Hand-over after the customer visit: four-wheel skid-steer robot chassis

The customer makes small moulded and pressed components on its own lines and sells to hobby shops and schools. It wants a complete rolling chassis, sold without battery, driver, controller or leads. Volume is 20,000 a year. This is a cheap product and price decides the sale.

**What it carries.** 0.5 kg in all, at the same time:
- a battery pack, 100 x 75 mm
- a controller board, 100 x 50 mm
- a driver board, 55 x 50 mm and 15 mm tall

Users fix these with M3 or M2.5 screws, without drilling. They also want a free strip 40 mm wide along the middle underneath, for sensors.

**Driving.** Dry indoor floors. It turns on the spot with full payload for as long as the user likes; allow a sideways friction of 0.8. It reaches at least 0.5 m/s at 6 V and has 18 mm of ground clearance. Beginners drive into walls, so the tyres must touch first, front and rear.

**Supply.** Rated 6 V and 10.8 W in total; users also fit 9 V packs. The usual driver has one channel for each side, limited to 1.8 A. A wheel blocked at 6 V must not break teeth or shafts.

**Size and mass.** No more than 210 x 210 mm, 85 mm high and 420 g without payload.

**Must fit what users already own.**
- Wheel shafts: 5.4 mm round, 3.6 mm across flats, flats 7.9 mm long.
- Drive mounting: two M3 holes 17.5 mm apart, on a line 19.5 mm from the shaft.
- A bare shaft end on the inner side of each driven wheel, for a 25 mm encoder disc.

**Spares and assembly.** One spare drive and one spare wheel must fit any corner. Assembly takes ordinary hand tools, and wheels go on and off by hand.

**Design reasoning**

### What a turn on the spot asks of each wheel

At the limits the robot weighs 0.42 + 0.5 = 0.92 kg, or 2.26 N on each wheel. Straight running takes little torque. The hard steady case is the turn on the spot, where every tyre scrubs sideways. The torque per wheel is friction x wheel load x wheelbase/track x tyre radius.

With a 123 mm wheelbase, a 160 mm track and 67 mm tyres, that is 0.8 x 2.26 x 123/160 x 0.0335 = 0.0465 N m. A wheelbase stretched to the 210 mm length limit would be 143 mm and need 0.054 N m. The wheels therefore stay closer together than the limit allows.

### Four small drives, motors toward the middle

One motor per side with a belt would halve the motor count. It would have to give 0.093 N m steadily, so it means a larger motor, a belt and a tensioner on each side. Four equal drives need none of that, and one spare fits every corner.

A motor parallel to its wheel shaft would save a crown gear. With the same box depth it would reach to about 16 mm from the centreline and leave a 32 mm strip. A wider track would win the strip back, but the motors would still lie across fixing slots that users need to reach from below. So each motor lies along the chassis, under the plate's edge. The strip is then limited by the bracket feet, 48 mm apart.

Motors pointing outward would reach 53 mm past the axles, against the tyre's 33.5 mm, and would hit walls first. They point inward. The opposing shaft ends stay about 17 mm apart.

### Motor and ratio

A size 130 brushed motor is cheap and suits 6 to 9 V. At 6 V it runs free at 9,120 rpm on 0.16 A and stalls at 1.5 A, which means 4 ohm and 5.6 mN m/A. At 0.45 A the winding heats by 0.45² x 4 = 0.8 W.

I assume that four moulded gear meshes pass 60%. At 48:1 the wheel then gets 0.6 x 48 x 0.0056 x (0.45 - 0.16) = 0.047 N m, just enough. The speed target allows up to about 63:1, but a higher ratio loads the last teeth harder when a wheel is blocked. So 48:1 it is, at 190 rpm. A single worm stage would make the turn and the ratio at once, but at about 40% efficiency it leaves 0.031 N m.

### Four meshes on three axes

The stages are 8:24, 9:36, 14:24 and 9:21. The second gear runs loose on the output shaft. The crown and third gears run on a 2 mm steel pin 11.4 mm away. This keeps the box to 22.5 x 18.8 mm in section. The module grows from 0.5 to 0.75 with the torque.

A wheel blocked at 6 V sees 0.217 N m, which is 0.217/0.0079 = 27.5 N on the last mesh. With a 2.6 mm face and a form factor of about 0.35, the root stress is 27.5/(2.6 x 0.75 x 0.35) = 40 MPa. Acetal yields at about 65 MPa, so it bears that in a steady stall.

The wheel overhangs its outer bearing. Weight, side scrub and tooth force add up to about 15 N there. The bearing boss reaches into a recess in the output gear and stands 0.4 mm out of the box, which gives about 2.75 mm of land: 15/(5.4 x 2.75) = 1 MPa, at 0.054 m/s. Greased acetal runs in ABS without a bush here; its wear in an endless turn isn't shown and must be tested.

### Holding the drives

A 1.5 mm steel angle bracket joins each drive to the base, with two M3 screws through the gearbox and three through the plate. Ears moulded onto the plate would save the four brackets with their twelve screws and nuts, but the plate's mould would grow from 3.5 to about 30 mm deep, and one broken ear would scrap the plate. The axle lies 16 mm under the plate, which lets the upper gearbox nut clear the bracket's bend.

### Room for three boards

Side by side, the battery and boards take 175 mm, or 195 mm with 10 mm between them for plugs. That sticks out past the tyres, which span 190 mm. With the battery and the driver board abreast it is shorter, but 135 mm wide, and the gap between the tyres is 134.5 mm. So the base is 112 x 140 mm, and a 112 x 56 mm deck stands over its rear on four 22 mm standoffs. The 15 mm driver board on 6 mm spacers takes 21 mm there, so 20 mm standoffs would be too short.

The heads of the front bracket screws stand 3 mm up where the battery lies, and a soft pack pressed onto steel heads can short and catch fire. So a TPU pad, 54 x 15 mm and 6 mm high, is pressed onto the three heads of each front bracket and closes them off. The middle of the pack lies over the two pads. Beside them, the slots 42 and 49 mm from the centreline stay free for the battery's screws, except the two at 42 mm that lie over each bracket's foot. Most of those at 49 mm lie over the drives, with 4.75 mm for a nut and the screw's end.

Both plates have a slot on every inner wall of a 14 mm grid, 7.2 x 3.2 mm, so an M3 screw can shift 4 mm to meet a board's hole. In 2 mm aluminium the two plates would weigh about 97 g, against 55 g in 3.5 mm ABS, and would short the bare boards.

### How 20,000 a year gets made

Each drive part is needed 80,000 times a year, which pays for moulds.
- **Plates and gearbox halves:** ABS, drawn straight, so the main walls are drafted and nothing undercuts.
- **Gears and output shaft:** acetal. The shaft carries its gear in one piece.
- **Rim:** ABS, with slides for the ridges that hold the tyre.
- **Tyre:** natural rubber, compression moulded and stripped off its core. At four minutes a cure, one cavity would need over 5,000 hours a year, so this mould should have four.
- **Brackets:** a progressive die, then black paint.
- **Standoffs:** turned from brass hexagon.
- **Motor strap and battery pads:** moulded TPU.

Motors, pins, screws, nuts and spacers are bought.

### Wiring

The chassis ends at two solder tags on each motor. They face inboard, away from the tyres, and leads go up through the slots. The two motors of a side share one channel. Each motor needs a resettable fuse, because a motor stalled at 6 V heats by 9 W and can burn a pupil's fingers. The fuse must come soldered to one tag, at the cost of four small parts a set, and its size has to be tested on a warm motor: it must hold 0.45 A through an endless turn, yet trip at 1.8/2 = 0.9 A, when both wheels of a side are blocked.

### Assembly and service

1. Press the pin into the inner housing, stack the gears, pass the output shaft through and grease. Close with two screws.
2. Push in the motor with its pinion and hook the strap over it.
3. Bolt the drive to its bracket.
4. Fit the standoffs to the base, then the four drives.
5. Fit the deck. It covers the rear bracket screws, so it comes after them and comes off first for service. Press the battery pads onto the heads of the front bracket screws.
6. Stretch the tyres over the rims and press the wheels on, supporting the inner shaft ends.

### Check against the brief

- **Size:** met, 190 x 185.5 x 79.1 mm over tyres and deck screws.
- **Mass:** met. Plates 55, brackets 38, gearmotors 115, wheels 120, and hardware with pads and spacers 58 add up to 386 g. That comes from drawn volumes, so a first set must be weighed.
- **Payload, turning on the spot:** to be tested. By calculation it takes 0.045 N m of the 0.047 rated at 0.89 kg. The margin is thin, rests on the assumed 60% and leaves little for an offset load. If the drives pass under about 58%, or an offset load asks for more than 0.047, the ratio must rise. The motor's temperature in an endless turn has yet to be worked out: brushes and iron add to the winding's 0.8 W.
- **Speed:** met, about 0.65 m/s at 6 V on the level.
- **Clearance:** met, 21.5 mm under the bracket legs.
- **Sensor strip:** met, 48 mm.
- **Tyres first:** met. They stand 25 mm past the base and 17 mm past the gearbox tabs.
- **Power:** to be tested. The turn draws 4 x 6 x 0.44 = 10.6 W of the 10.8, on the same assumed 60%; a higher ratio would lower it.
- **Blocked wheel at 6 V:** met by calculation for a steady stall, with 40 MPa in the teeth and an estimated 16 MPa of shear in the shaft's flattened end. A wheel jammed at speed must also stop the rotor, and that jolt has to be calculated before release. Stalled at 9 V without a current limit the teeth would see about 63 MPa, near yield, so 9 V packs depend on the driver's limit.
- **Burns from a blocked wheel:** missed. The fuse can't be chosen before its trial on a warm motor, and its place at the tag depends on its size.
- **Controller and driver:** met. The deck is 112 x 56 mm, with 19 mm of height over the screw heads and 60 mm between the standoffs. A 15 mm driver board on its spacers leaves 1 mm under the deck, and a nut hangs 2.4 mm down there, so the controller must be screwed down near its ends, clear of the driver. Twelve nylon spacers come in the box, 6 mm long, 6 mm across and bored 3.2 mm: four for each board and four for a battery holder. They keep a bare controller board off the deck's four steel screw heads, and a bare driver board 3 mm above the bracket screws' heads under the deck. A short there can burn, so the leaflet, still to be written, must tell users never to leave them out.
- **Battery:** met, on 112 x 84 mm. Six screw heads stand 3 mm up in it, and the two pads hold the pack 3 mm above them.
- **Fixing without drilling:** to be tested with the users' boards. Each slot gives 4 mm of travel on a 14 mm grid, so some hole patterns won't take a screw in every hole. I ask the buyer which boards must fit, and whether two screws in each will do.
- **Shaft ends, mounting holes, encoder disc:** met. 9 mm of shaft stands out on the gearbox's inner side. A 25 mm disc overlaps the bracket's edge, so it must sit on the last 7.5 mm.
- **Spares:** met, all four drives and wheels are identical.
- **Hand tools:** met, but the gearbox screws stand 2.3 mm past their nuts and block a socket, so one foot nut on each bracket needs an open spanner.
- **Wheels by hand:** estimated at 50 to 75 N, to be tested.
- **Dry indoor floors:** met. The gearbox is greased but unsealed, and the frame has no springs, so a wheel can lift on an uneven floor.
- **Price:** not costed. It decides the sale, so parts, moulds and assembly must be costed before release.

The model below still lacks the motor fuses, and its parts list lacks the twelve loose spacers. I won't release the chassis until both are in, the buyer has answered on hole patterns, the leaflet, costing and calculations named above are done, and the tests above are passed.

design.py (build123d, millimetres) builds the pieces and their assembly, and ends with product, the parts list, where each made piece names the folder of its shop programs. Its other words: bodies: what moves as one, the first standing still; joins: how the copies of a body hold; joints: a tree, each at 0 in the pose drawn; flexible: thin and springy; couples: gears, screws, belts and cables; rolls: how it runs on the floor; cables: drawn only; order: each copy with the way it comes from, and how far; show: about six seconds of the product at work; along: threaded on before the wire is fixed; carries: the load of its use; yearly: how many are made in a year; spec: the ratings, loads, sizes and flows of such a product; drives: what moves each axis; tools: tool points with their payload. Part 1 of 2:

FILE: design.py
"""Four-wheel skid-steer chassis: a slotted base, a raised deck and four right-angle gearmotors with their wheels."""
import functools
from collections import namedtuple
from math import acos, atan2, cos, degrees, dist, hypot, pi, radians, sin, sqrt, tan

from build123d import *


DRAFT, PIN_DRAFT = 1, 0.6
UP = (Align.CENTER, Align.CENTER, Align.MIN)
DOWN = (Align.CENTER, Align.CENTER, Align.MAX)

# Plates
GRID = 14
COLUMNS, BASE_ROWS, DECK_ROWS = 8, 10, 4
PLATE_T, PLATE_R, PLATE_EDGE = 3.5, 4, 0.3
SLOT_L, SLOT_W = 7.2, 3.2  # M3 clearance
POCKET, POCKET_R, POCKET_DEPTH = 7.8, 1.8, 1
DIMPLE_D, DIMPLE_DEPTH = 2.6, 0.25
DIMPLE_OFFSET = 2 * GRID

# Standoffs
STANDOFF_L, STANDOFF_AF, STANDOFF_CHAMFER = 22, 4.7, 0.35
STANDOFF_THREAD, STANDOFF_PITCH, STANDOFF_DRILL = 2.5, 0.45, 2.05  # ISO metric M2.5
STANDOFF_TAPPED, STANDOFF_DRILLED, STANDOFF_SINK = 6, 7.5, 0.2
THIN_HEAD_D, THIN_HEAD_H, STANDOFF_SCREW_L = 4.5, 0.6, 8

# Brackets
SHEET_T, BEND_R = 1.5, 1.5
BRACKET_W, FOOT_L, LEG_L, BRACKET_R = 19, 19.5, 28, 3.5
BRACKET_HOLE = 3.3
FOOT_TRIANGLE = 6
AXLE_DROP = 16

# Socket screws, with the head and thread of ISO 4762 M3
SCREW_D, SCREW_POINT = 3, 0.35
HEAD_D, HEAD_H, HEAD_EDGE, SOCKET_AF, SOCKET_DEPTH = 5.5, 3, 0.3, 2.5, 1.65
BRACKET_SCREW_L = 10
GEARBOX_SCREW_L = 25  # the shortest stock length that fills its nut; it stands 2.3 past the nut instead of ending flush

# Battery pads, as high as the nylon spacers in the box
BATTERY_PAD_L, BATTERY_PAD_W, BATTERY_PAD_H, BATTERY_PAD_R, BATTERY_PAD_EDGE = 54, 15, 6, 4, 1
BATTERY_PAD_WALL, BATTERY_PAD_CORE, HEAD_GRIP, HEAD_PLAY = 1.8, 14.8, 0.2, 0.2

# Gearbox. Its X runs from the output shaft toward the motor, its Z along that shaft, outboard from the seam.
BOX_H, BOX_W, BOX_R, BOX_EDGE = 22.5, 18.8, 5, 0.5
BOX_NOSE, BOX_TAIL, NECK_END = -11.2, 25.5, 36.7
BOX_WALL, BOX_FLOOR = 1.2, 1
NECK_D, NECK_FLATS = 22.3, 17.3
CRADLE_PLAY, CRADLE_MOUTH, NOSE_PLAY = 0.2, 0.4, 0.1  # round the size 130 motor, which its nose centres
TAB_L, TAB_W, TAB_T, TAB_HOLE = 5, 5.4, 2.8, 2.8
MOUNT_X, MOUNT_SPAN, MOUNT_HOLE, MOUNT_BOSS = 19.5, 17.5, 3.1, 5.2  # TT gearmotor pattern, M3
TIE_X, TIE_SPAN, TIE_BOSS = 22.3, 10.8, 4.4
TIE_D, TIE_L, TIE_PILOT, TIE_CLEAR, TIE_SINK_D, TIE_SINK = 2, 14, 1.45, 2.2, 4.1, 2
PEGS = [(-8.3, 8.3), (7.5, 9.3)]
PEG_D, PEG_L, PEG_PLAY, PEG_BOSS, SOCKET_BOSS, PEG_SOCKET = 1.6, 2, 0.12, 2.8, 3.7, 7
RELIEF_X, RELIEF_SPAN, RELIEF_D, RELIEF_DEPTH = 23.2, 17.8, 1.7, 6.5
NUB_D, NUB_H = 4, 1.8
HOOK_TIP, HOOK_POST, HOOK_CREST, HOOK_END, HOOK_W, HOOK_T = 29.9, 31, 31.8, 34.5, 5.4, 1.2
PIN_X, PIN_D, PIN_L, PIN_FOOT, PIN_BOSS = 11.4, 2, 18, -8.4, 4.4
PIN_SEAT, PIN_SOCKET, PIN_ROOM = 1.98, 2.05, 0.6  # the pin is pressed into the inner half; the outer half steadies it, with room for its length tolerance
SHAFT_BOSS, SHAFT_COLLAR = 7.9, 0.4
RUNNING, LEAD_IN = 0.1, 0.3
HALF_W = BOX_W / 2
FLOOR_Z = HALF_W - BOX_FLOOR

# Gears: 8:24, 9:36, 14:24 and 9:21 make 48 to 1, and the module grows with the torque. Tip and root are diameters.
# The shifts leave 0.11 to 0.13 of backlash and the roots 0.17 or more of clearance, for centres that float by 0.16 on the running fits
Gear = namedtuple("Gear", "teeth module shift tip root")
PRESSURE_ANGLE = 20
MOTOR_PINION, CROWN_TEETH, CROWN_BACKLASH = Gear(8, 0.5, 0.4, 5.3, 3.1), 24, 0.08
CROWN_PINION, SECOND_WHEEL = Gear(9, 0.5, 0.3, 5.85, 3.45), Gear(36, 0.5, -0.35, 19, 16.55)
SECOND_PINION, THIRD_WHEEL = Gear(14, 0.6, 0.05, 9.8, 7.1), Gear(24, 0.6, -0.35, 15.3, 12.6)
THIRD_PINION, OUTPUT_WHEEL = Gear(9, 0.75, 0.2, 8.6, 5.2), Gear(21, 0.75, -0.2, 17.2, 13.8)
SECOND_FACE, THIRD_FACE, OUTPUT_FACE = 1.8, 2, 2.6
CROWN_IN, CROWN_OUT, CROWN_SLEEVE_D = 5.9, 6.9, 4
CROWN_BACK, CROWN_ROOT, CROWN_TIP, CROWN_PINION_END, CROWN_END = -4.2, -2.8, -1.8, 1.3, 2.9
SECOND_Z, SECOND_END = -1.1, 5.15
OUTPUT_Z, OUTPUT_HUB_D = 5.4, 6.8
OUTPUT_WEB, OUTPUT_RECESS_D = 1.1, 9  # the wheel-side bearing reaches into the output wheel, under its teeth
GREASE_FILM, END_PLAY = 0.05, 0.4  # between two hubs, and in a whole stack of gears
THIRD_Z = CROWN_END + GREASE_FILM
STACK_END, RECESS_Z = OUTPUT_Z + OUTPUT_FACE, OUTPUT_Z + OUTPUT_WEB
PAD_Z, BEARING_Z = (z + END_PLAY - 2 * GREASE_FILM for z in (STACK_END, RECESS_Z))
PINION_SHOULDER, PINION_FACE, PINION_HUB_D, PINION_HUB_L, PINION_BORE = -5, 5.2, 4, 2, 1.95

# Output shaft: the TT gearmotor's standard ends
SHAFT_D, SHAFT_L, SHAFT_FLATS, SHAFT_FLAT_L, SHAFT_HOLE = 5.4, 36.8, 3.6, 7.9, 1.9
SHAFT_SHOULDER = SHAFT_L / 2 - SHAFT_FLAT_L

# Motor, frame size 130 (the FA-130 outline). Its Z runs from the front face toward the cap; the tags lie on the flat at -Y.
MOTOR_D, MOTOR_FLATS, CAN_L, CAN_T, CAN_EDGE = 20.1, 15.1, 20, 0.5, 0.8
NOSE_D, NOSE_L, BUSH_D = 6.15, 1.6, 5
CAP_L, CAP_EDGE, CAP_BOSS_D, CAP_BOSS_L = 5, 2.5, 9.8, 2
CAP_WALL, CAP_SPIGOT = 1.5, 1.5
KEY_W, KEY_L, CRIMP_W, CRIMP_DEPTH = 3.6, 1.6, 2, 1.2
ROTOR_SHAFT_D, ROTOR_FRONT, ROTOR_BACK = 2, -9.5, 27.6
ROTOR_PLAY, ROTOR_FLOAT = 0.04, 0.1
KNURL_Z, KNURL_L, KNURL_CREST, KNURL_ROOT, KNURL_RIDGES = -8.5, 4, 2.04, 1.86, 16
MAGNET_BORE, MAGNET_W, MAGNET_Z, MAGNET_L = 13.4, 12, 3, 12
CORE_D, CORE_Z, CORE_L, CORE_HUB, POLE_W, SHOE_T, SHOE_W = 12.6, 4.5, 9, 4.2, 2, 0.9, 9.4
COIL_IN, COIL_OUT, COIL_T = 2.1, 4.4, 1.9
COMMUTATOR_D, COMMUTATOR_Z, COMMUTATOR_FLANGE, COMMUTATOR_GAP = 4, 17, 8, 0.3
COLLAR_D, COLLAR_L = 3.4, 1.5
BRUSH_T, BRUSH_W, BRUSH_Z, TAG_END, TAG_HOLE = 0.2, 2, 21.3, 7.6, 1
BRUSH_BAR_W, BRUSH_BAR_H = 2.4, 2

# Motor strap
STRAP_T, STRAP_W, STRAP_RING, STRAP_PLAY = 1, 8.5, 16.3, 0.15
EYE_START, EYE_END, EYE_W, EYE_R, WINDOW_END, WINDOW_W = 29.5, 38.3, 12, 1, 36.3, 6.1
STRAP_STRETCH = 0.9  # each leg lies taut and is this much short, half at its hook and half at the cap; the two pull the motor home with about 15 N
STRAP_BACK = BOX_TAIL + CAN_L + CAP_L - STRAP_STRETCH / 2
HOOK_Z = NECK_FLATS / 2 + STRAP_T + STRAP_PLAY

# Wheel. Its Z runs outboard from the middle of the tyre.
TYRE_D, TYRE_W, CROWN_DROP, SHOULDER_Z, SHOULDER_R = 67, 25.5, 2.1, 12.2, 1.2
TYRE_WALL, BEAD_Z = 2, 10.2
RING_GROOVES = (-7.8, -3.6, 0, 3.6, 7.8)
GROOVE_W, GROOVE_DEPTH, CROSS_GROOVES, CROSS_DEPTH, CROSS_SWEEP = 0.7, 0.65, 46, 0.55, 2.7
RIM_D, RIM_W, RIM_WALL, RIM_EDGE = 52, 25.2, 1.9, 0.7
LIP_D, THROAT_D, WEB_Z = 44.4, 40.6, 9.6
RIDGE_W, RIDGE_H = 1.3, 1
SOCKET_PLAY, CRUSH_H, CRUSH_R, CRUSH_SPAN = 0.05, 0.04, 0.4, 2.2  # the flats drive and only the ribs grip: 50 to 75 N on and off
BEAD_GRIP = 1.6  # the beads are moulded 3% under the rim, and stretch onto it
SPOKES, SPOKE_TIP_R, SPOKE_TIP_W, SPOKE_ANGLE, SPOKE_BLEND = 5, 21.6, 5.2, 11, 4.5
SPOKE_ROOT_Z, SPOKE_TIP_Z, SPOKE_DIMPLE_R = 12.3, 11.6, 14.8
DISH_D, DISH_FLOOR_D, DISH_Z, DISH_BLEND, HUB_CAP_D = 17.6, 14.6, 9.2, 1.2, 9.3
STUD_D, STUD_H, STUD_R = 1.1, 1, 6.2
HUB_D = 9.4
HUB_CORE_D, RIB_T, RIB_FOOT_Z, RIB_TIP_Z = 3.2, 1.3, -1, 7

# Places on the chassis
TRACK = 160
BRACKET_X, BRACKET_Y = 43.5, 3 * GRID
FOOT_SCREW_X = 2 * GRID
# The standoffs stand in the inner ends of their slots: heads and end faces bear on three sides there, and the deck can't slide. Their screws take 0.06 N m.
STANDOFF_X, STANDOFF_YS = 2.5 * GRID - (SLOT_L - SLOT_W) / 2, (2 * GRID, 4 * GRID)
DECK_Y = (BASE_ROWS - DECK_ROWS) * GRID / 2
AXLE_Y, AXLE_Z = BRACKET_Y + MOUNT_X, TYRE_D / 2
SEAM_X = BRACKET_X + HALF_W
BASE_Z = AXLE_Z + AXLE_DROP
DECK_Z = BASE_Z + PLATE_T + STANDOFF_L
WHEEL_Z = TRACK / 2 - SEAM_X
HUB_SEAT = SHAFT_SHOULDER - WHEEL_Z
HUB_END = HUB_SEAT - LEAD_IN
FOOT_HOLES = [(BRACKET_X - FOOT_SCREW_X, -FOOT_TRIANGLE), (BRACKET_X - FOOT_SCREW_X, FOOT_TRIANGLE), (BRACKET_X - FOOT_SCREW_X - FOOT_TRIANGLE, 0)]
MOUNTS = [(MOUNT_X, side * MOUNT_SPAN / 2) for side in (-1, 1)]
TIES = [(TIE_X, side * TIE_SPAN / 2) for side in (-1, 1)]
PEG_PLACES = [(x, side * y) for x, y in PEGS for side in (-1, 1)]
CORNERS = {"front left": (-1, -1, 25), "front right": (1, -1, 103), "rear left": (-1, 1, 60), "rear right": (1, 1, 108)}


def polar(radius, angle):
    return radius * cos(angle), radius * sin(angle)


def lean(height, angle=DRAFT):
    """How far a drafted wall leans over its height."""
    return height * tan(radians(angle))


def dimple_ball(diameter, depth):
    """The radius of the ball that leaves a dimple of this size."""
    return diameter**2 / (8 * depth) + depth / 2


def shank_d(z):
    """The output shaft's diameter at z: it is drafted from its inboard shoulder up to the gear."""
    return SHAFT_D + 2 * lean(z + SHAFT_SHOULDER, PIN_DRAFT)


def core_pin(diameter, depth, mouth=0):
    """A drafted hole that runs up from z = mouth and has this diameter at its narrow end."""
    with BuildPart(mode=Mode.PRIVATE) as hole:
        with Locations((0, 0, mouth)):
            Cone(diameter / 2 + lean(depth, PIN_DRAFT), diameter / 2, depth, align=UP)
    return hole.part


# ---------------------------------------------------------------- frame

def slotted_plate(rows, dimples):
    """A pocket in each cell on both faces, and a slot on each wall between two cells."""
    with BuildPart(mode=Mode.PRIVATE) as slot:
        with BuildSketch():
            SlotOverall(SLOT_L + 2 * lean(PLATE_T, PIN_DRAFT), SLOT_W + 2 * lean(PLATE_T, PIN_DRAFT))
        extrude(amount=PLATE_T, taper=PIN_DRAFT)
    with BuildPart(mode=Mode.PRIVATE) as pocket:
        with BuildSketch(Plane.XY.offset(POCKET_DEPTH)):
            RectangleRounded(POCKET + 2 * PLATE_EDGE, POCKET + 2 * PLATE_EDGE, POCKET_R + PLATE_EDGE)
        extrude(amount=-2 * POCKET_DEPTH)
        chamfer(pocket.edges().group_by(Axis.Z)[-1], POCKET_DEPTH + PLATE_EDGE)
    with BuildPart() as plate:
        with BuildSketch():
            RectangleRounded(COLUMNS * GRID, rows * GRID, PLATE_R)
        extrude(amount=PLATE_T, taper=DRAFT)
        fillet(plate.edges().group_by(Axis.Z)[-1], PLATE_EDGE)
        with GridLocations(GRID, GRID, COLUMNS, rows - 1):
            add(slot.part, mode=Mode.SUBTRACT)
        with GridLocations(GRID, GRID, COLUMNS - 1, rows):
            add(slot.part, rotation=(0, 0, 90), mode=Mode.SUBTRACT)
        with Locations(Plane.XY, -Plane.XY.offset(PLATE_T)):
            with GridLocations(GRID, GRID, COLUMNS, rows):
                add(pocket.part, mode=Mode.SUBTRACT)
        ball = dimple_ball(DIMPLE_D, DIMPLE_DEPTH)
        with Locations(*[(x, y, PLATE_T + ball - DIMPLE_DEPTH) for x, y in dimples]):
            Sphere(ball, rotation=(90, 0, 0), mode=Mode.SUBTRACT)
    return plate.part


def make_base_plate():
    return slotted_plate(BASE_ROWS, [(sx * DIMPLE_OFFSET, sy * DIMPLE_OFFSET) for sx in (-1, 1) for sy in (-1, 1)])


def make_deck():
    return slotted_plate(DECK_ROWS, [(sx * DIMPLE_OFFSET, 0) for sx in (-1, 1)])


def make_standoff():
    corner, face, bore = STANDOFF_AF / 2 / cos(pi / 6), STANDOFF_AF / 2 - 0.05, STANDOFF_THREAD / 2
    rise = (corner + 0.1 - face) * STANDOFF_CHAMFER / (corner - face)
    point = STANDOFF_DRILL / 2 / tan(radians(59))
    end = [(corner + 0.1, rise), (face, 0), (bore + STANDOFF_SINK, 0), (bore, STANDOFF_SINK), (bore, STANDOFF_TAPPED),
           (STANDOFF_DRILL / 2, STANDOFF_TAPPED), (STANDOFF_DRILL / 2, STANDOFF_DRILLED), (0, STANDOFF_DRILLED + point)]
    with BuildPart() as standoff:
        with BuildSketch():
            RegularPolygon(corner, 6)
        extrude(amount=STANDOFF_L)
        with BuildSketch(Plane.XZ):
            Polygon(*[(r, STANDOFF_L - z) for r, z in end], *end[::-1], align=None)
        revolve(axis=Axis.Z, mode=Mode.INTERSECT)
    return standoff.part


def make_bracket():
    """The foot lies under z = 0 and points along +X; the leg's outer face is x = 0."""
    with BuildPart() as bracket:
        with BuildSketch(Plane.XZ) as section:
            Polygon((0, 0), (0, -LEG_L), (SHEET_T, -LEG_L), (SHEET_T, -SHEET_T), (FOOT_L, -SHEET_T), (FOOT_L, 0), align=None)
            fillet(section.vertices().sort_by_distance((SHEET_T, -SHEET_T, 0))[0], BEND_R)
            fillet(section.vertices().sort_by_distance((0, 0, 0))[0], BEND_R + SHEET_T)
        extrude(amount=BRACKET_W / 2, both=True)
        fillet(bracket.edges().filter_by(Axis.Z).group_by(Axis.X)[-1] + bracket.edges().filter_by(Axis.X).group_by(Axis.Z)[0], BRACKET_R)
        with Locations(*FOOT_HOLES):
            Hole(BRACKET_HOLE / 2, SHEET_T)
        with BuildSketch(Plane.YZ):
            with Locations(*[(0, y - AXLE_DROP) for _, y in MOUNTS]):
                Circle(BRACKET_HOLE / 2)
        extrude(amount=SHEET_T, mode=Mode.SUBTRACT)
    return bracket.part


def make_battery_pad():
    """In the bracket's frame, but standing on the base: it grips the three screw heads and closes them off. Its ends are cored from below."""
    middle = BRACKET_X - FOOT_SCREW_X - FOOT_TRIANGLE / 2
    with BuildPart(mode=Mode.PRIVATE) as core:
        with BuildSketch():
            RectangleRounded(BATTERY_PAD_W - 2 * BATTERY_PAD_WALL, BATTERY_PAD_CORE, BATTERY_PAD_R - BATTERY_PAD_WALL)
        extrude(amount=BATTERY_PAD_H - BATTERY_PAD_WALL, taper=DRAFT)
    with BuildPart() as pad:
        with BuildSketch():
            with Locations((middle, 0)):
                RectangleRounded(BATTERY_PAD_W, BATTERY_PAD_L, BATTERY_PAD_R)
        extrude(amount=BATTERY_PAD_H, taper=DRAFT)
        fillet(pad.edges().group_by(Axis.Z)[-1], BATTERY_PAD_EDGE)
        with Locations(*[(middle, side * ((BATTERY_PAD_L - BATTERY_PAD_CORE) / 2 - BATTERY_PAD_WALL)) for side in (-1, 1)]):
            add(core.part, mode=Mode.SUBTRACT)
        with Locations(*FOOT_HOLES):
            add(core_pin(HEAD_D - HEAD_GRIP, HEAD_H + HEAD_PLAY), mode=Mode.SUBTRACT)
    return pad.part


# ---------------------------------------------------------------- gearbox housing

def flatted_round(diameter, flats):
    with BuildSketch(mode=Mode.PRIVATE) as section:
        Circle(diameter / 2)
        Rectangle(2 * diameter, flats, mode=Mode.INTERSECT)
    return section.sketch


def box_outline(inset):
    with BuildSketch(mode=Mode.PRIVATE) as outline:
        with Locations(((BOX_NOSE + BOX_TAIL) / 2, 0)):
            Rectangle(BOX_TAIL - BOX_NOSE - 2 * inset, BOX_H - 2 * inset)
        fillet(outline.vertices().group_by(Axis.X)[0], BOX_R - inset)
    return outline.sketch


@functools.cache
def motor_cradle(end):
    """The room for one half of the motor, with a lead-in at its mouth; the can's rim seats on the bulkhead."""
    start, mouth = BOX_TAIL - lean(MOTOR_FLATS / 2 - CAN_EDGE), CRADLE_PLAY + 2 * CRADLE_MOUTH
    with BuildPart(mode=Mode.PRIVATE) as cradle:
        with BuildSketch(Plane.XY):
            Polygon((start, 0), (start, (MOTOR_D + CRADLE_PLAY) / 2), (NECK_END - 2 * CRADLE_MOUTH, (MOTOR_D + CRADLE_PLAY) / 2),
                    (NECK_END + CRADLE_MOUTH / 2, (MOTOR_D + mouth) / 2), (end, (MOTOR_D + mouth) / 2), (end, 0), align=None)
        revolve(axis=Axis.X)
        with BuildSketch(Plane.XZ):
            Polygon((start, -BOX_H), (start, (MOTOR_FLATS + CRADLE_PLAY) / 2), (NECK_END - 2 * CRADLE_MOUTH, (MOTOR_FLATS + CRADLE_PLAY) / 2),
                    (NECK_END + CRADLE_MOUTH / 2, (MOTOR_FLATS + mouth) / 2), (end, (MOTOR_FLATS + mouth) / 2), (end, -BOX_H), align=None)
        extrude(amount=BOX_H, both=True, mode=Mode.INTERSECT)
        with BuildSketch():
            with Locations(((start + end) / 2, 0)):
                Rectangle(end - start, 2 * BOX_H)
        extrude(amount=HALF_W, taper=DRAFT, mode=Mode.INTERSECT)
    return cradle.part


@functools.cache
def hook_window():
    """The way through the neck for the steel that forms the underside of the hook."""
    with BuildPart(mode=Mode.PRIVATE) as window:
        with BuildSketch(Plane.XY.offset(HOOK_Z)):
            with Locations(((HOOK_TIP - 0.1 + HOOK_POST) / 2, 0)):
                Rectangle(HOOK_POST - HOOK_TIP + 0.1, HOOK_W + 0.2)
        with BuildSketch(Plane.XY.offset(MOTOR_FLATS / 2 - 1)):
            with Locations((HOOK_POST + 0.05, 0)):
                Rectangle(HOOK_POST - HOOK_TIP + 0.4, HOOK_W + 0.6, align=(Align.MAX, Align.CENTER))
        loft(ruled=True)
    return window.part


def housing_shell(peg_boss):
    """What both halves have in common, from the seam at z = 0 upward."""
    with BuildPart(mode=Mode.PRIVATE) as neck:
        with BuildSketch(Plane.YZ.offset(BOX_TAIL - BOX_WALL / 2)):
            add(flatted_round(NECK_D, NECK_FLATS))
        extrude(amount=NECK_END - BOX_TAIL + BOX_WALL)
        with BuildSketch():
            Rectangle(2 * NECK_END, 2 * BOX_H)
        extrude(amount=HALF_W, taper=DRAFT, mode=Mode.INTERSECT)
    with BuildSketch(mode=Mode.PRIVATE) as room:
        add(box_outline(BOX_WALL))
        with Locations(*MOUNTS):
            Circle(MOUNT_BOSS / 2, mode=Mode.SUBTRACT)
        with Locations(*[(x + TIE_BOSS, y + TIE_BOSS * y / abs(y)) for x, y in TIES]):
            RectangleRounded(3 * TIE_BOSS, 3 * TIE_BOSS, TIE_BOSS / 2, mode=Mode.SUBTRACT)
        with Locations(*PEG_PLACES):
            Circle(peg_boss / 2, mode=Mode.SUBTRACT)
        offset(amount=-BOX_EDGE)
        offset(amount=BOX_EDGE)
    with BuildPart(mode=Mode.PRIVATE) as hollow:
        extrude(room.sketch, amount=FLOOR_Z, taper=DRAFT)
        fillet(hollow.edges().group_by(Axis.Z)[-1], BOX_WALL / 4)
    with BuildPart(mode=Mode.PRIVATE) as hook:
        with BuildSketch(Plane.XZ):
            Polygon((HOOK_POST, NECK_FLATS / 2 - 0.2), (HOOK_END, NECK_FLATS / 2 - 0.2), (HOOK_END, NECK_FLATS / 2 + 0.2), (HOOK_CREST, HOOK_Z + HOOK_T),
                    (HOOK_TIP, HOOK_Z + HOOK_T), (HOOK_TIP, HOOK_Z), (HOOK_POST, HOOK_Z), align=None)
        extrude(amount=HOOK_W / 2, both=True)
    with BuildPart(mode=Mode.PRIVATE) as shell:
        extrude(box_outline(0), amount=HALF_W, taper=DRAFT)
        fillet(shell.edges().group_by(Axis.Z)[-1].sort_by(Axis.X)[:-1], BOX_EDGE)
        add(neck.part)
        with BuildSketch():
            with Locations((BOX_NOSE - TAB_L / 2 + BOX_WALL / 2, 0)):
                RectangleRounded(TAB_L + BOX_WALL, TAB_W, BOX_EDGE)
            with Locations((BOX_NOSE - TAB_L / 2, 0)):
                Circle(TAB_HOLE / 2, mode=Mode.SUBTRACT)
        extrude(amount=TAB_T / 2)
        add(hollow.part, mode=Mode.SUBTRACT)
        add(motor_cradle(NECK_END + 1), mode=Mode.SUBTRACT)
        with Locations(Plane(origin=(BOX_TAIL, 0, 0), x_dir=(0, 0, -1), z_dir=(-1, 0, 0))):
            Cylinder((NOSE_D + NOSE_PLAY) / 2, 2 * BOX_WALL, align=UP, mode=Mode.SUBTRACT)
            add(lead_in(NOSE_D + NOSE_PLAY, 0, CRADLE_MOUTH), mode=Mode.SUBTRACT)
        add(hook_window(), mode=Mode.SUBTRACT)
        add(hook.part)
    return shell.part


def mounting_cores():
    """The two mounting holes, and the blind reliefs that thin the corners behind them."""
    with BuildPart(mode=Mode.PRIVATE) as cores:
        with Locations(*MOUNTS):
            add(core_pin(MOUNT_HOLE, HALF_W))
        with Locations((RELIEF_X, RELIEF_SPAN / 2), (RELIEF_X, -RELIEF_SPAN / 2)):
            add(core_pin(RELIEF_D, RELIEF_DEPTH))
    return cores.part


def hanging_boss(diameter, end):
    """A drafted boss from the housing's floor down to z = end."""
    with BuildPart(mode=Mode.PRIVATE) as boss:
        with Locations((0, 0, end)):
            Cone(diameter / 2, diameter / 2 + lean(FLOOR_Z - end), FLOOR_Z - end, align=UP)
    return boss.part


def lead_in(diameter, z, size=LEAD_IN):
    """The chamfer at the mouth of a hole that starts at z and runs upward."""
    with BuildPart(mode=Mode.PRIVATE) as mouth:
        with Locations((0, 0, z)):
            Cone(diameter / 2 + size, diameter / 2, size, align=UP)
    return mouth.part


def make_inner_housing():
    """Lies against the bracket. It carries the pegs, the seat of the pin and the long bearing of the output shaft."""
    shaft_seat, pin_seat = GREASE_FILM - SECOND_Z, GREASE_FILM - CROWN_BACK
    with BuildPart() as half:
        add(housing_shell(PEG_BOSS))
        add(hanging_boss(SHAFT_BOSS, shaft_seat))
        add(core_pin(shank_d(-HALF_W) + RUNNING, HALF_W), mode=Mode.SUBTRACT)
        add(lead_in(shank_d(-shaft_seat), shaft_seat), mode=Mode.SUBTRACT)
        with Locations((PIN_X, 0)):
            add(hanging_boss(PIN_BOSS, pin_seat))
            Cylinder(PIN_SEAT / 2, -PIN_FOOT, align=UP, mode=Mode.SUBTRACT)
            add(lead_in(PIN_SEAT, pin_seat), mode=Mode.SUBTRACT)
        with Locations(*TIES):
            add(core_pin(TIE_PILOT, TIE_L - HALF_W + TIE_SINK + 1), mode=Mode.SUBTRACT)
            add(lead_in(TIE_PILOT, 0), mode=Mode.SUBTRACT)
        add(mounting_cores(), mode=Mode.SUBTRACT)
        with Locations(*PEG_PLACES):
            Cylinder(PEG_D / 2, PEG_L, align=DOWN)
        chamfer(half.edges().group_by(Axis.Z)[0], LEAD_IN)
    return half.part


def make_outer_housing():
    """Faces the wheel. It takes the two screw heads, the pin's end in its locating nub, and the wheel's load in a boss that stands out on both sides."""
    collar = HALF_W + SHAFT_COLLAR
    with BuildPart() as half:
        add(housing_shell(SOCKET_BOSS))
        add(hanging_boss(SHAFT_BOSS, BEARING_Z))
        with Locations((0, 0, HALF_W)):
            Cone(SHAFT_BOSS / 2 + SHAFT_COLLAR, SHAFT_BOSS / 2, SHAFT_COLLAR, align=UP)
        add(core_pin(shank_d(-collar) + RUNNING, collar), mode=Mode.SUBTRACT)
        add(lead_in(shank_d(-BEARING_Z), BEARING_Z), mode=Mode.SUBTRACT)
        with Locations((PIN_X, 0, HALF_W)):
            Cylinder(NUB_D / 2, NUB_H, align=UP)
        fillet(half.edges().group_by(Axis.Z)[-1], LEAD_IN)
        with Locations((PIN_X, 0)):
            add(hanging_boss(PIN_BOSS, PAD_Z))
            Cylinder(PIN_SOCKET / 2, PIN_FOOT + PIN_L + PIN_ROOM, align=UP, mode=Mode.SUBTRACT)
            add(lead_in(PIN_SOCKET, PAD_Z, LEAD_IN / 2), mode=Mode.SUBTRACT)
        with Locations(*TIES):
            add(hanging_boss(TIE_SINK_D + 2 * BOX_FLOOR, HALF_W - TIE_SINK - BOX_WALL))
            add(core_pin(TIE_CLEAR, HALF_W - TIE_SINK), mode=Mode.SUBTRACT)
            with Locations((0, 0, HALF_W)):
                Cylinder(TIE_SINK_D / 2, TIE_SINK, align=DOWN, mode=Mode.SUBTRACT)
        add(mounting_cores(), mode=Mode.SUBTRACT)
        with Locations(*PEG_PLACES):
            add(core_pin(PEG_D + PEG_PLAY - 2 * lean(PEG_SOCKET - PEG_L, PIN_DRAFT), PEG_SOCKET), mode=Mode.SUBTRACT)
    return half.part


# ---------------------------------------------------------------- gears

def base_radius(gear):
    return gear.module * gear.teeth / 2 * cos(radians(PRESSURE_ANGLE))


def half_tooth(gear, radius):
    """Half the angle that an involute tooth takes up at this radius."""
    pressure, there = radians(PRESSURE_ANGLE), acos(min(base_radius(gear) / radius, 1))
    return (pi / 2 + 2 * gear.shift * tan(pressure)) / gear.teeth + tan(pressure) - pressure - tan(there) + there


def root_blend(gear):
    """The radius at which the round root runs into the flank, which is radial under the base circle."""
    base, root = base_radius(gear), gear.root / 2
    gap = pi / gear.teeth - half_tooth(gear, base)
    centre = root / (1 - sin(gap))
    if centre * cos(gap) < base:
        return centre * cos(gap)
    for _ in range(20):
        centre = root + base * (pi / gear.teeth - half_tooth(gear, centre))
    return hypot(base, sqrt(centre**2 - base**2) - (centre - root))


def spur_outline(gear):
    """One tooth lies on +X. The roots are fully rounded; the teeth are long, so that they stay in mesh when the load pushes two gears apart."""
    blend, tip = root_blend(gear), gear.tip / 2
    foot = blend if base_radius(gear) - blend < 0.1 else base_radius(gear)
    flank = [(r, half_tooth(gear, r)) for r in (foot, (foot + tip) / 2, tip)]
    step, wide = 2 * pi / gear.teeth, flank[0][1]
    with BuildSketch(mode=Mode.PRIVATE) as outline:
        with BuildLine():
            for at in (k * step for k in range(gear.teeth)):
                for side in (-1, 1):
                    ThreePointArc(*[polar(r, at + side * half) for r, half in flank])
                    if foot > blend:
                        Line(polar(blend, at + side * wide), polar(foot, at + side * wide))
                ThreePointArc(*[polar(tip, at + side * flank[-1][1]) for side in (-1, 0, 1)])
                ThreePointArc(polar(blend, at + wide), polar(gear.root / 2, at + step / 2), polar(blend, at + step - wide))
        make_face()
    return outline.sketch


def crown_tooth_section(radius):
    """At each radius the crown is a rack for the motor's pinion, with a pressure angle that grows outward."""
    rolling = radius * MOTOR_PINION.teeth / CROWN_TEETH
    slope = tan(acos(base_radius(MOTOR_PINION) / rolling))
    half = rolling * (pi / MOTOR_PINION.teeth - half_tooth(MOTOR_PINION, rolling)) - CROWN_BACKLASH / 2
    foot, tip = (half - slope * (z + rolling) for z in (CROWN_ROOT + 0.1, CROWN_TIP))
    return [(-foot, CROWN_ROOT), (foot, CROWN_ROOT), (foot, CROWN_ROOT + 0.1), (tip, CROWN_TIP), (-tip, CROWN_TIP), (-foot, CROWN_ROOT + 0.1)]


def compound_gear(wheel, pinion, start, face, end, axle, draft=0):
    with BuildPart() as gear:
        with BuildSketch(Plane.XY.offset(start)):
            add(spur_outline(wheel))
        extrude(amount=face)
        with BuildSketch(Plane.XY.offset(start + face)):
            add(spur_outline(pinion))
        extrude(amount=end - start - face)
        with BuildSketch(Plane.XY.offset(end)):
            Circle((axle + RUNNING) / 2 + lean(end - start, draft))
        extrude(amount=end - start, dir=(0, 0, -1), taper=draft, mode=Mode.SUBTRACT)
        add(lead_in(axle + RUNNING, start), mode=Mode.SUBTRACT)
    return gear.part


def make_motor_pinion():
    """In the motor's frame, pressed on the knurl. Its teeth reach past the crown's on both sides."""
    with BuildPart() as pinion:
        with BuildSketch(Plane.XY.offset(PINION_SHOULDER)):
            add(spur_outline(MOTOR_PINION))
        extrude(amount=-PINION_FACE)
        with Locations((0, 0, PINION_SHOULDER)):
            Cylinder(PINION_HUB_D / 2, PINION_HUB_L, align=UP)
        Hole(PINION_BORE / 2, PINION_FACE - PINION_SHOULDER)
    return pinion.part


def make_crown_gear():
    with BuildPart(mode=Mode.PRIVATE) as tooth:
        for radius in (CROWN_IN, CROWN_OUT - 0.1):
            with BuildSketch(Plane.YZ.offset(radius)):
                Polygon(*crown_tooth_section(radius), align=None)
        loft(ruled=True)
    with BuildPart() as gear:
        with Locations((0, 0, CROWN_BACK)):
            Cylinder(CROWN_OUT, CROWN_ROOT - CROWN_BACK, align=UP)
        with PolarLocations(0, CROWN_TEETH):
            add(tooth.part)
        with BuildSketch(Plane.XY.offset(CROWN_ROOT)):
            add(spur_outline(CROWN_PINION))
        extrude(amount=CROWN_PINION_END - CROWN_ROOT)
        # the teeth run on as low ribs of a sleeve, which holds the third wheel clear of the motor's pinion
        with BuildSketch(Plane.XY.offset(CROWN_PINION_END)):
            add(spur_outline(CROWN_PINION))
            Circle(CROWN_SLEEVE_D / 2, mode=Mode.INTERSECT)
        extrude(amount=CROWN_END - CROWN_PINION_END)
        Hole((PIN_D + RUNNING) / 2)
        add(lead_in(PIN_D + RUNNING, CROWN_BACK), mode=Mode.SUBTRACT)
    return gear.part


def make_second_gear():
    return compound_gear(SECOND_WHEEL, SECOND_PINION, SECOND_Z, SECOND_FACE, SECOND_END, shank_d(SECOND_Z), PIN_DRAFT)


def make_third_gear():
    return compound_gear(THIRD_WHEEL, THIRD_PINION, THIRD_Z, THIRD_FACE, STACK_END, PIN_D)


def make_output_shaft():
    tip, hub, narrower = SHAFT_L / 2, SECOND_END + GREASE_FILM, lean(SHAFT_FLAT_L - LEAD_IN, PIN_DRAFT)

    def end(half):
        """From the shoulder to the tip, drafted and with a lead-in."""
        return [(half, SHAFT_SHOULDER), (half - narrower, tip - LEAD_IN), (half - narrower - LEAD_IN, tip)]

    with BuildPart(mode=Mode.PRIVATE) as wheel:
        with BuildSketch(Plane.XY.offset(OUTPUT_Z)):
            add(spur_outline(OUTPUT_WHEEL))
        extrude(amount=OUTPUT_FACE)
        with Locations((0, 0, RECESS_Z)):
            Cone(OUTPUT_RECESS_D / 2, OUTPUT_RECESS_D / 2 + lean(STACK_END - RECESS_Z, 5 * DRAFT), STACK_END - RECESS_Z, align=UP, mode=Mode.SUBTRACT)
    with BuildPart() as shaft:
        # the long shank runs in the inner half's boss and carries the second gear; the short one runs in the outer half
        with BuildSketch(Plane.XZ):
            Polygon((0, -tip), *[(r, -z) for r, z in end(SHAFT_D / 2)[::-1]], (shank_d(hub) / 2, hub), (OUTPUT_HUB_D / 2, hub), (OUTPUT_HUB_D / 2, RECESS_Z),
                    (shank_d(-RECESS_Z) / 2, RECESS_Z), *end(SHAFT_D / 2), (0, tip), align=None)
        revolve(axis=Axis.Z)
        with BuildSketch(Plane.YZ):
            Polygon((SHAFT_D, SHAFT_SHOULDER), (SHAFT_D, tip), *end(SHAFT_FLATS / 2)[::-1], align=None)
            mirror(about=Plane.YZ)
            mirror(about=Plane.XZ)
        extrude(amount=SHAFT_D, both=True, mode=Mode.SUBTRACT)
        add(wheel.part)
        with Locations(Plane.XY, -Plane.XY):
            add(core_pin(SHAFT_HOLE - 2 * lean(tip, PIN_DRAFT), tip, -tip), mode=Mode.SUBTRACT)
    return shaft.part


# ---------------------------------------------------------------- motor (bought as one unit)

def make_motor_can():
    with BuildPart() as can:
        extrude(flatted_round(MOTOR_D, MOTOR_FLATS), amount=CAN_L)
        fillet(can.edges().group_by(Axis.Z)[0], CAN_EDGE)
        Cylinder(NOSE_D / 2, NOSE_L, align=DOWN)
        with BuildSketch(Plane.XY.offset(CAN_T)):
            add(flatted_round(MOTOR_D - 2 * CAN_T, MOTOR_FLATS - 2 * CAN_T))
        extrude(amount=CAN_L, mode=Mode.SUBTRACT)
        Hole(BUSH_D / 2)
        # two notches clock the cap; the tongue in each is crimped into the cap's groove
        with Locations((0, 0, CAN_L)):
            Box(2 * MOTOR_D, KEY_W, KEY_L, align=DOWN, mode=Mode.SUBTRACT)
        with Locations((0, 0, CAN_L - KEY_L)):
            with PolarLocations(MOTOR_D / 2 - CRIMP_DEPTH, 2):
                Box(CRIMP_DEPTH - 0.1, CRIMP_W, CAN_T, align=(Align.MIN, Align.CENTER, Align.MIN))
    return can.part


def make_motor_bush():
    with BuildPart() as bush:
        with Locations((0, 0, -NOSE_L)):
            Cylinder(BUSH_D / 2, NOSE_L + CAN_T, align=UP)
        Hole((ROTOR_SHAFT_D + ROTOR_PLAY) / 2)
    return bush.part


def make_motor_magnet():
    with BuildPart() as magnet:
        with BuildSketch(Plane.XY.offset(MAGNET_Z)):
            Circle(MOTOR_D / 2 - CAN_T)
            Circle(MAGNET_BORE / 2, mode=Mode.SUBTRACT)
            Rectangle(MOTOR_D, MAGNET_W, align=(Align.MIN, Align.CENTER), mode=Mode.INTERSECT)
        extrude(amount=MAGNET_L)
    return magnet.part


def make_motor_brush():
    """A leaf that lies on the commutator and leaves the cap as a solder tag."""
    inner, flat = COMMUTATOR_D / 2, MOTOR_FLATS / 2
    with BuildPart() as brush:
        with BuildSketch():
            Polygon((inner, inner), (inner, -flat - BRUSH_T), (TAG_END, -flat - BRUSH_T), (TAG_END, -flat), (inner + BRUSH_T, -flat), (inner + BRUSH_T, inner), align=None)
        extrude(amount=BRUSH_W / 2, both=True)
        fillet(brush.edges().filter_by(Axis.Y).group_by(Axis.X)[-1], BRUSH_W / 3)
        with Locations(Plane.XZ.offset(flat)):
            with Locations((TAG_END - BRUSH_W / 2, 0)):
                Cylinder(TAG_HOLE / 2, 4 * BRUSH_T, mode=Mode.SUBTRACT)
    return brush.part


def make_motor_cap():
    back = CAN_L + CAP_L
    with BuildPart(mode=Mode.PRIVATE) as key:
        with BuildSketch(Plane.XY.offset(CAN_L - KEY_L)):
            Circle(MOTOR_D / 2)
            Rectangle(2 * MOTOR_D, KEY_W, mode=Mode.INTERSECT)
        extrude(amount=KEY_L)
    with BuildPart() as cap:
        with BuildSketch(Plane.XY.offset(CAN_L)):
            add(flatted_round(MOTOR_D, MOTOR_FLATS))
        extrude(amount=CAP_L)
        fillet(cap.edges().group_by(Axis.Z)[-1], CAP_EDGE)
        with BuildSketch(Plane.XY.offset(CAN_L)):
            add(flatted_round(MOTOR_D - 2 * CAN_T, MOTOR_FLATS - 2 * CAN_T))
        extrude(amount=-CAP_SPIGOT)
        add(key.part)
        with Locations((0, 0, back)):
            Cylinder(CAP_BOSS_D / 2, CAP_BOSS_L, align=UP)
        with BuildSketch(Plane.XY.offset(back - CAP_WALL)):
            add(flatted_round(MOTOR_D - 3 * CAP_WALL, MOTOR_FLATS - 2 * CAP_WALL))
        extrude(amount=-2 * CAP_L, mode=Mode.SUBTRACT)
        with Locations((0, 0, CAN_L - KEY_L)):
            with PolarLocations(MOTOR_D / 2 - CRIMP_DEPTH, 2):
                Box(MOTOR_D, CRIMP_W, 2 * CAP_L, align=(Align.MIN, Align.CENTER, Align.MIN), mode=Mode.SUBTRACT)
        with Locations(*[(side * (COMMUTATOR_D + BRUSH_T) / 2, -MOTOR_FLATS / 2, BRUSH_Z) for side in (-1, 1)]):
            Box(BRUSH_T, MOTOR_FLATS, BRUSH_W, mode=Mode.SUBTRACT)
        # the round-topped bar that holds the two brushes down
        with BuildSketch(Plane.YZ):
            with Locations((-MOTOR_FLATS / 2, BRUSH_Z)):
                SlotOverall(2 * BRUSH_BAR_H, BRUSH_BAR_W)
                Rectangle(2 * BRUSH_BAR_H, 2 * BRUSH_BAR_W, align=(Align.MAX, Align.CENTER), mode=Mode.INTERSECT)
        extrude(amount=COMMUTATOR_D / 2, both=True)
        Hole((ROTOR_SHAFT_D + ROTOR_PLAY) / 2, ROTOR_BACK)
    return cap.part


def make_motor_rotor():
    """Shaft with a straight knurl for the pinion, thrust collar and the three-pole laminated core."""
    with BuildSketch(mode=Mode.PRIVATE) as pole:
        Circle(CORE_D / 2)
        Circle(CORE_D / 2 - SHOE_T, mode=Mode.SUBTRACT)
        Rectangle(CORE_D, SHOE_W, align=(Align.MIN, Align.CENTER), mode=Mode.INTERSECT)
        Rectangle(CORE_D / 2 - SHOE_T / 2, POLE_W, align=(Align.MIN, Align.CENTER))
    with BuildPart() as rotor:
        with Locations((0, 0, ROTOR_FRONT)):
            Cylinder(ROTOR_SHAFT_D / 2, ROTOR_BACK - ROTOR_FRONT, align=UP)
        chamfer(rotor.edges().filter_by(GeomType.CIRCLE), LEAD_IN)
        with Locations((0, 0, KNURL_Z)):
            Cylinder(KNURL_CREST / 2, KNURL_L, align=UP, mode=Mode.SUBTRACT)
        with BuildSketch(Plane.XY.offset(KNURL_Z)):
            Polygon(*[polar((KNURL_CREST, KNURL_ROOT)[k % 2] / 2, k * pi / KNURL_RIDGES) for k in range(2 * KNURL_RIDGES)], align=None)
        extrude(amount=KNURL_L)
        with Locations((0, 0, CAN_T + ROTOR_FLOAT)):
            Cylinder(COLLAR_D / 2, COLLAR_L, align=UP)
        with BuildSketch(Plane.XY.offset(CORE_Z)):
            Circle(CORE_HUB / 2)
            with PolarLocations(0, 3):
                add(pole.sketch)
        extrude(amount=CORE_L)
    return rotor.part


def make_motor_coil():
    with BuildPart() as coil:
        with BuildSketch(Plane.YZ.offset(COIL_IN)):
            with Locations((0, CORE_Z + CORE_L / 2)):
                RectangleRounded(POLE_W + 2 * COIL_T, CORE_L + 2 * COIL_T, COIL_T)
                Rectangle(POLE_W, CORE_L, mode=Mode.SUBTRACT)
        extrude(amount=COIL_OUT - COIL_IN)
    return coil.part


def make_motor_commutator():
    with BuildPart() as commutator:
        with Locations((0, 0, COMMUTATOR_Z)):
            Cylinder(COMMUTATOR_D / 2, CAN_L + CAP_L - CAP_WALL - ROTOR_FLOAT - COMMUTATOR_Z, align=UP)
            with PolarLocations(COMMUTATOR_D / 2, 3):
                Box(2 * COMMUTATOR_GAP, COMMUTATOR_GAP, 2 * CAP_L, align=UP, mode=Mode.SUBTRACT)
            Cylinder(COMMUTATOR_FLANGE / 2, COLLAR_L, align=UP)
        Hole(ROTOR_SHAFT_D / 2, ROTOR_BACK)
    return commutator.part


# ---------------------------------------------------------------- strap

def strap_side(grow, start):
    """The strap's inside along the gearbox's Y, grown by a thickness. It runs taut from each edge (x, z, radius) to the next:
    the neck's end, the brush bar, which bows the inboard leg, the cap's two edges, and the neck's end again."""
    neck, bar = NECK_FLATS / 2, BRUSH_BAR_W / 2
    bar_x, cap_x, cap_z = STRAP_BACK - CAP_L - CAN_L + BRUSH_Z, STRAP_BACK - CAP_EDGE, MOTOR_FLATS / 2 - CAP_EDGE
    edges = [(start, -neck, 0), (NECK_END, -neck, 0), (bar_x, -MOTOR_FLATS / 2 - BRUSH_BAR_H + bar, bar),
             (cap_x, -cap_z, CAP_EDGE), (cap_x, cap_z, CAP_EDGE), (NECK_END, neck, 0), (start, neck, 0)]
    normals = [atan2(b[1] - a[1], b[0] - a[0]) - acos((a[2] - b[2]) / dist(a[:2], b[:2])) for a, b in zip(edges, edges[1:])]
    corners = [Vector(x, z) + Vector(polar((r + grow) / cos((after - before) / 2), (after + before) / 2))
               for (x, z, r), before, after in zip(edges, normals[:1] + normals, normals + normals[-1:])]
    with BuildSketch(mode=Mode.PRIVATE) as side:
        Polygon(*corners, align=None)
        for corner, (_, _, r) in zip(corners, edges):
            if r:
                fillet(side.vertices().sort_by_distance(corner)[0], r + grow)
    return side.sketch


def make_motor_strap():
    """In the gearbox's frame: a ring on the cap's boss, and two legs with an eye for each hook."""
    with BuildPart() as strap:
        with BuildSketch(Plane.XZ):
            add(strap_side(STRAP_T, EYE_START))
            add(strap_side(0, EYE_START - 1), mode=Mode.SUBTRACT)
        extrude(amount=EYE_W / 2, both=True)
        with BuildSketch() as leg:
            with Locations(((EYE_START + EYE_END) / 2, 0)):
                RectangleRounded(EYE_END - EYE_START, EYE_W, EYE_R)
            with Locations((STRAP_BACK, 0)):
                Rectangle(2 * (STRAP_BACK - EYE_END) + 1, STRAP_W)
            fillet(leg.vertices().sort_by_distance((EYE_END, 0, 0))[:2], 0.7 * EYE_R)
            with Locations((WINDOW_END, 0)):
                RectangleRounded(WINDOW_END - HOOK_POST - STRAP_STRETCH / 2, WINDOW_W, STRAP_T / 3, align=(Align.MAX, Align.CENTER), mode=Mode.SUBTRACT)
        extrude(amount=BOX_W, both=True, mode=Mode.INTERSECT)
        with BuildSketch(Plane.YZ.offset(STRAP_BACK)):
            add(flatted_round(STRAP_RING, EYE_W))
        extrude(amount=STRAP_T)
        with BuildSketch(Plane.YZ.offset(STRAP_BACK)):
            Circle(CAP_BOSS_D / 2 + STRAP_PLAY)
        extrude(amount=STRAP_T, mode=Mode.SUBTRACT)
    return strap.part

# ---------------------------------------------------------------- wheel

def make_rim():
    out, face = RIM_D / 2, RIM_W / 2
    barrel, ridge = out - RIM_WALL, BEAD_Z - RIDGE_W
    with BuildSketch(mode=Mode.PRIVATE) as star:
        # each spoke widens toward the hub until it meets its neighbour, half a pitch round
        rise, pitch = tan(radians(SPOKE_ANGLE)), 2 * pi / SPOKES
        valley = (SPOKE_TIP_W / 2 + SPOKE_TIP_R * rise) / (tan(pitch / 2) + rise) / cos(pitch / 2)
        corners = []
        for k in range(SPOKES):
            corners += [Vector(SPOKE_TIP_R, side * SPOKE_TIP_W / 2).rotate(Axis.Z, degrees(k * pitch)) for side in (-1, 1)] + [polar(valley, (k + 0.5) * pitch)]
        Polygon(*corners, align=None)
        fillet(star.vertices().sort_by_distance((0, 0, 0))[:SPOKES], SPOKE_BLEND)
    with BuildPart(mode=Mode.PRIVATE) as spokes:
        with BuildSketch(Plane.XY.offset(WEB_Z)):
            add(star.sketch)
        extrude(amount=face - WEB_Z, taper=3 * DRAFT)
        with BuildSketch(Plane.XZ):
            Polygon((DISH_D / 2, WEB_Z), (LIP_D / 2, WEB_Z), (LIP_D / 2, WEB_Z + 0.5), (THROAT_D / 2, SPOKE_TIP_Z), (DISH_D / 2 + 1, SPOKE_ROOT_Z), align=None)
        revolve(axis=Axis.Z, mode=Mode.INTERSECT)
    with BuildPart(mode=Mode.PRIVATE) as rib:
        with BuildSketch(Plane.XY.offset(WEB_Z + 0.5)):
            with Locations(((HUB_D / 2 + barrel) / 2, 0)):
                Rectangle(barrel - HUB_D / 2 + 1.5, RIB_T)
        extrude(amount=RIB_FOOT_Z - WEB_Z - 1, taper=PIN_DRAFT)
        with BuildSketch(Plane.XZ):
            Polygon((HUB_D / 2 - 0.3, RIB_FOOT_Z), (HUB_D / 2 + 1, RIB_FOOT_Z), (DISH_D / 2 + 3, RIB_TIP_Z - 1), (barrel + 0.3, RIB_TIP_Z), (barrel + 0.3, WEB_Z + 0.3),
                    (DISH_D / 2, WEB_Z + 0.3), (DISH_FLOOR_D / 2, DISH_Z - 1), (HUB_D / 2 - 0.3, DISH_Z - 1), align=None)
        extrude(amount=RIB_T, both=True, mode=Mode.INTERSECT)
    with BuildPart() as rim:
        # barrel, with a ridge behind each bead of the tyre
        with BuildSketch(Plane.XZ) as section:
            half = [(out, ridge), (out + RIDGE_H, ridge + 0.4), (out + RIDGE_H, BEAD_Z - 0.4), (out, BEAD_Z), (out, face)]
            Polygon(*[(r, -z) for r, z in half[::-1]], *half, (LIP_D / 2, face), (THROAT_D / 2, WEB_Z + 0.6), (THROAT_D / 2, WEB_Z),
                    (barrel - lean(face + WEB_Z), WEB_Z), (barrel, -face), align=None)
            ends = section.vertices().group_by(Axis.Y)
            fillet(ends[-1] + ends[0], RIM_EDGE)
        revolve(axis=Axis.Z)
        # hub, dish and cap
        with BuildSketch(Plane.XZ) as section:
            under = DISH_Z - RIM_WALL
            Polygon((0, HUB_END), (HUB_D / 2, HUB_END), (HUB_D / 2 + lean(under - HUB_END, PIN_DRAFT), under), (DISH_FLOOR_D / 2 + 1, under), (DISH_D / 2 + 1, WEB_Z),
                    (DISH_D / 2 + 1, SPOKE_ROOT_Z), (DISH_D / 2, SPOKE_ROOT_Z), (DISH_FLOOR_D / 2, DISH_Z), (HUB_CAP_D / 2 + 0.2, DISH_Z), (HUB_CAP_D / 2, face), (0, face), align=None)
            fillet([section.vertices().sort_by_distance((r, z, 0))[0] for r, z in ((HUB_CAP_D / 2, face), (DISH_FLOOR_D / 2, DISH_Z))], RIM_EDGE)
            fillet(section.vertices().sort_by_distance((DISH_D / 2, SPOKE_ROOT_Z, 0))[0], DISH_BLEND)
        revolve(axis=Axis.Z)
        add(spokes.part)
        with PolarLocations(0, SPOKES):
            add(rib.part)
        with Locations((0, 0, DISH_Z)):
            with PolarLocations(STUD_R, 4, 18):
                Cylinder(STUD_D / 2, STUD_H, align=UP)
        ball = dimple_ball(DIMPLE_D, DIMPLE_DEPTH)
        with Locations((0, 0, (SPOKE_ROOT_Z + SPOKE_TIP_Z) / 2 + ball - DIMPLE_DEPTH)):
            with PolarLocations(SPOKE_DIMPLE_R, SPOKES):
                Sphere(ball, rotation=(90, 0, 0), mode=Mode.SUBTRACT)
        # socket for the TT gearmotor's 5.4 x 3.6 shaft end, with two crush ribs on each flat; the hub is cored beyond it
        socket = SHAFT_FLAT_L + 0.5
        with BuildSketch(Plane.XY.offset(HUB_SEAT)):
            add(flatted_round(SHAFT_D + SOCKET_PLAY, SHAFT_FLATS))
        extrude(amount=socket, taper=PIN_DRAFT, mode=Mode.SUBTRACT)
        with Locations((0, 0, HUB_SEAT)):
            with GridLocations(CRUSH_SPAN, SHAFT_FLATS + 2 * (CRUSH_R - CRUSH_H), 2, 2):
                Cone(CRUSH_R, CRUSH_R + lean(socket, PIN_DRAFT), socket, align=UP)
        with Locations((0, 0, HUB_END)):
            Cone(SHAFT_D / 2 + RUNNING + LEAD_IN, SHAFT_D / 2 + RUNNING, LEAD_IN, align=UP, mode=Mode.SUBTRACT)
        with Locations((0, 0, HUB_SEAT + socket)):
            depth = face - RIM_WALL - HUB_SEAT - socket
            Cone(HUB_CORE_D / 2, HUB_CORE_D / 2 - lean(depth, PIN_DRAFT), depth, align=UP, mode=Mode.SUBTRACT)
    return rim.part


def crown_radius(z):
    """The tread's radius at z: it is crowned by one arc from shoulder to shoulder."""
    arc = SHOULDER_Z**2 / (2 * CROWN_DROP) + CROWN_DROP / 2
    return TYRE_D / 2 - arc + (arc**2 - z**2) ** 0.5


def make_tyre():
    bead, wall = (RIM_D - BEAD_GRIP) / 2, RIM_W / 2 - 0.2
    with BuildPart(mode=Mode.PRIVATE) as groove:
        # one S-shaped cross groove, as deep under the crown everywhere
        with BuildSketch(Plane.YZ.offset(bead)):
            with BuildLine():
                for shift in (-GROOVE_W / 2, GROOVE_W / 2):
                    for side in (-1, 1):
                        TangentArc((shift - side * CROSS_SWEEP, side * (TYRE_W / 2 + 0.5)), (shift, 0), tangent=(0, -side))
                for side in (-1, 1):
                    Line(*[(shift - side * CROSS_SWEEP, side * (TYRE_W / 2 + 0.5)) for shift in (-GROOVE_W / 2, GROOVE_W / 2)])
            make_face()
        extrude(amount=TYRE_D / 2 - bead + 1)
        with BuildSketch(Plane.XZ):
            with BuildLine():
                floor = ThreePointArc(*[(crown_radius(z) - CROSS_DEPTH, z) for z in (-TYRE_W / 2 - 1, 0, TYRE_W / 2 + 1)])
                Polyline(floor @ 1, (TYRE_D, TYRE_W / 2 + 1), (TYRE_D, -TYRE_W / 2 - 1), floor @ 0)
            make_face()
        add(Rot(0, 0, -20) * revolve(axis=Axis.Z, revolution_arc=40, mode=Mode.PRIVATE), mode=Mode.INTERSECT)
    with BuildPart() as tyre:
        with BuildSketch(Plane.XZ) as section:
            with BuildLine():
                ThreePointArc(*[(crown_radius(z), z) for z in (-SHOULDER_Z, 0, SHOULDER_Z)])
                ThreePointArc(*[(crown_radius(z) - TYRE_WALL, z) for z in (-BEAD_Z, 0, BEAD_Z)])
                for side in (-1, 1):
                    shoulder = crown_radius(SHOULDER_Z)
                    ThreePointArc((shoulder, side * SHOULDER_Z), ((shoulder + bead) / 2, side * TYRE_W / 2), (bead, side * wall))
                    Polyline((bead, side * wall), (bead, side * BEAD_Z), (crown_radius(BEAD_Z) - TYRE_WALL, side * BEAD_Z))
            make_face()
            fillet([section.vertices().sort_by_distance((shoulder, side * SHOULDER_Z, 0))[0] for side in (-1, 1)], SHOULDER_R)
            with Locations(*[(crown_radius(z) - GROOVE_DEPTH, z) for z in RING_GROOVES]):
                Rectangle(2 * GROOVE_DEPTH, GROOVE_W, align=(Align.MIN, Align.CENTER), mode=Mode.SUBTRACT)
        revolve(axis=Axis.Z)
        with PolarLocations(0, CROSS_GROOVES):
            add(groove.part, mode=Mode.SUBTRACT)
    return tyre.part


# ---------------------------------------------------------------- screws, nuts and pins

def socket_screw(length):
    with BuildPart() as screw:
        Cylinder(HEAD_D / 2, HEAD_H, align=UP)
        chamfer(screw.edges().group_by(Axis.Z)[-1], HEAD_EDGE)
        Cylinder(SCREW_D / 2, length, align=DOWN)
        chamfer(screw.edges().group_by(Axis.Z)[0], SCREW_POINT)
        with BuildSketch(Plane.XY.offset(HEAD_H)):
            RegularPolygon(SOCKET_AF / 2, 6, major_radius=False)
        extrude(amount=-SOCKET_DEPTH, mode=Mode.SUBTRACT)
    return screw.part


def cross_screw(d, length, head_d, head_h, edge, point):
    with BuildPart() as screw:
        Cylinder(head_d / 2, head_h, align=UP)
        fillet(screw.edges().group_by(Axis.Z)[-1], edge)
        Cylinder(d / 2, length - point[1], align=DOWN)
        with Locations((0, 0, -length)):
            Cone(point[0] / 2, d / 2, point[1], align=UP)
        for plane in (Plane.XZ, Plane.YZ):
            with BuildSketch(plane):
                Polygon((-d / 2, head_h), (-d / 8, head_h - d / 2), (d / 8, head_h - d / 2), (d / 2, head_h), align=None)
            extrude(amount=d / 9, both=True, mode=Mode.SUBTRACT)
    return screw.part


def make_bracket_screw():
    return socket_screw(BRACKET_SCREW_L)


def make_gearbox_screw():
    return socket_screw(GEARBOX_SCREW_L)


def make_standoff_screw():
    return cross_screw(STANDOFF_THREAD, STANDOFF_SCREW_L, THIN_HEAD_D, THIN_HEAD_H, 0.25, (1.9, 0.3))


def make_housing_screw():
    return cross_screw(TIE_D, TIE_L, 3.8, 1.65, 0.65, (0.4, 1.6))


def make_nut():
    """ISO 4032, M3."""
    with BuildPart() as nut:
        with BuildSketch():
            RegularPolygon(2.75, 6, major_radius=False)
        extrude(amount=2.4)
        with BuildSketch(Plane.XZ):
            Polygon((1.5, 0), (2.7, 0), (3.3, 0.4), (3.3, 2), (2.7, 2.4), (1.5, 2.4), align=None)
        revolve(axis=Axis.Z, mode=Mode.INTERSECT)
    return nut.part


def make_gear_pin():
    """ISO 2338."""
    with BuildPart() as pin:
        Cylinder(PIN_D / 2, PIN_L, align=UP)
        chamfer(pin.edges().filter_by(GeomType.CIRCLE), 0.2)
    return pin.part


# ---------------------------------------------------------------- places

def gearbox_plane(sx, sy):
    return Plane(origin=(sx * SEAM_X, sy * AXLE_Y, AXLE_Z), x_dir=(0, -sy, 0), z_dir=(sx, 0, 0))


def meshing(angle, gear, mate, toward):
    """The angle of a gear's mate, which lies in the direction toward."""
    return toward + 180 + (180 - gear.teeth * (angle - toward)) / mate.teeth


def drive_places(sx, sy, output):
    """Where the pieces of one drive stand, each gear turned into mesh with the one before."""
    box = gearbox_plane(sx, sy).location
    third = meshing(output, OUTPUT_WHEEL, THIRD_PINION, 0)
    second = meshing(third, THIRD_WHEEL, SECOND_PINION, 180)
    crown = meshing(second, SECOND_WHEEL, CROWN_PINION, 0)
    rotor = (CROWN_TEETH * crown + 180) / MOTOR_PINION.teeth
    motor = box * Plane(origin=(BOX_TAIL, 0, 0), x_dir=(0, 1, 0), z_dir=(1, 0, 0)).location
    return {"box": box, "motor": motor, "rotor": motor * Rot(0, 0, rotor), "output": box * Rot(0, 0, output), "wheel": box * Pos(0, 0, WHEEL_Z) * Rot(0, 0, output),
            "second": box * Rot(0, 0, second), "third": box * Pos(PIN_X, 0) * Rot(0, 0, third), "crown": box * Pos(PIN_X, 0) * Rot(0, 0, crown),
            "bracket": Pos(sx * BRACKET_X, sy * BRACKET_Y, BASE_Z) * Rot(0, 0, 90 + 90 * sx)}


DRIVES = [drive_places(*corner) for corner in CORNERS.values()]
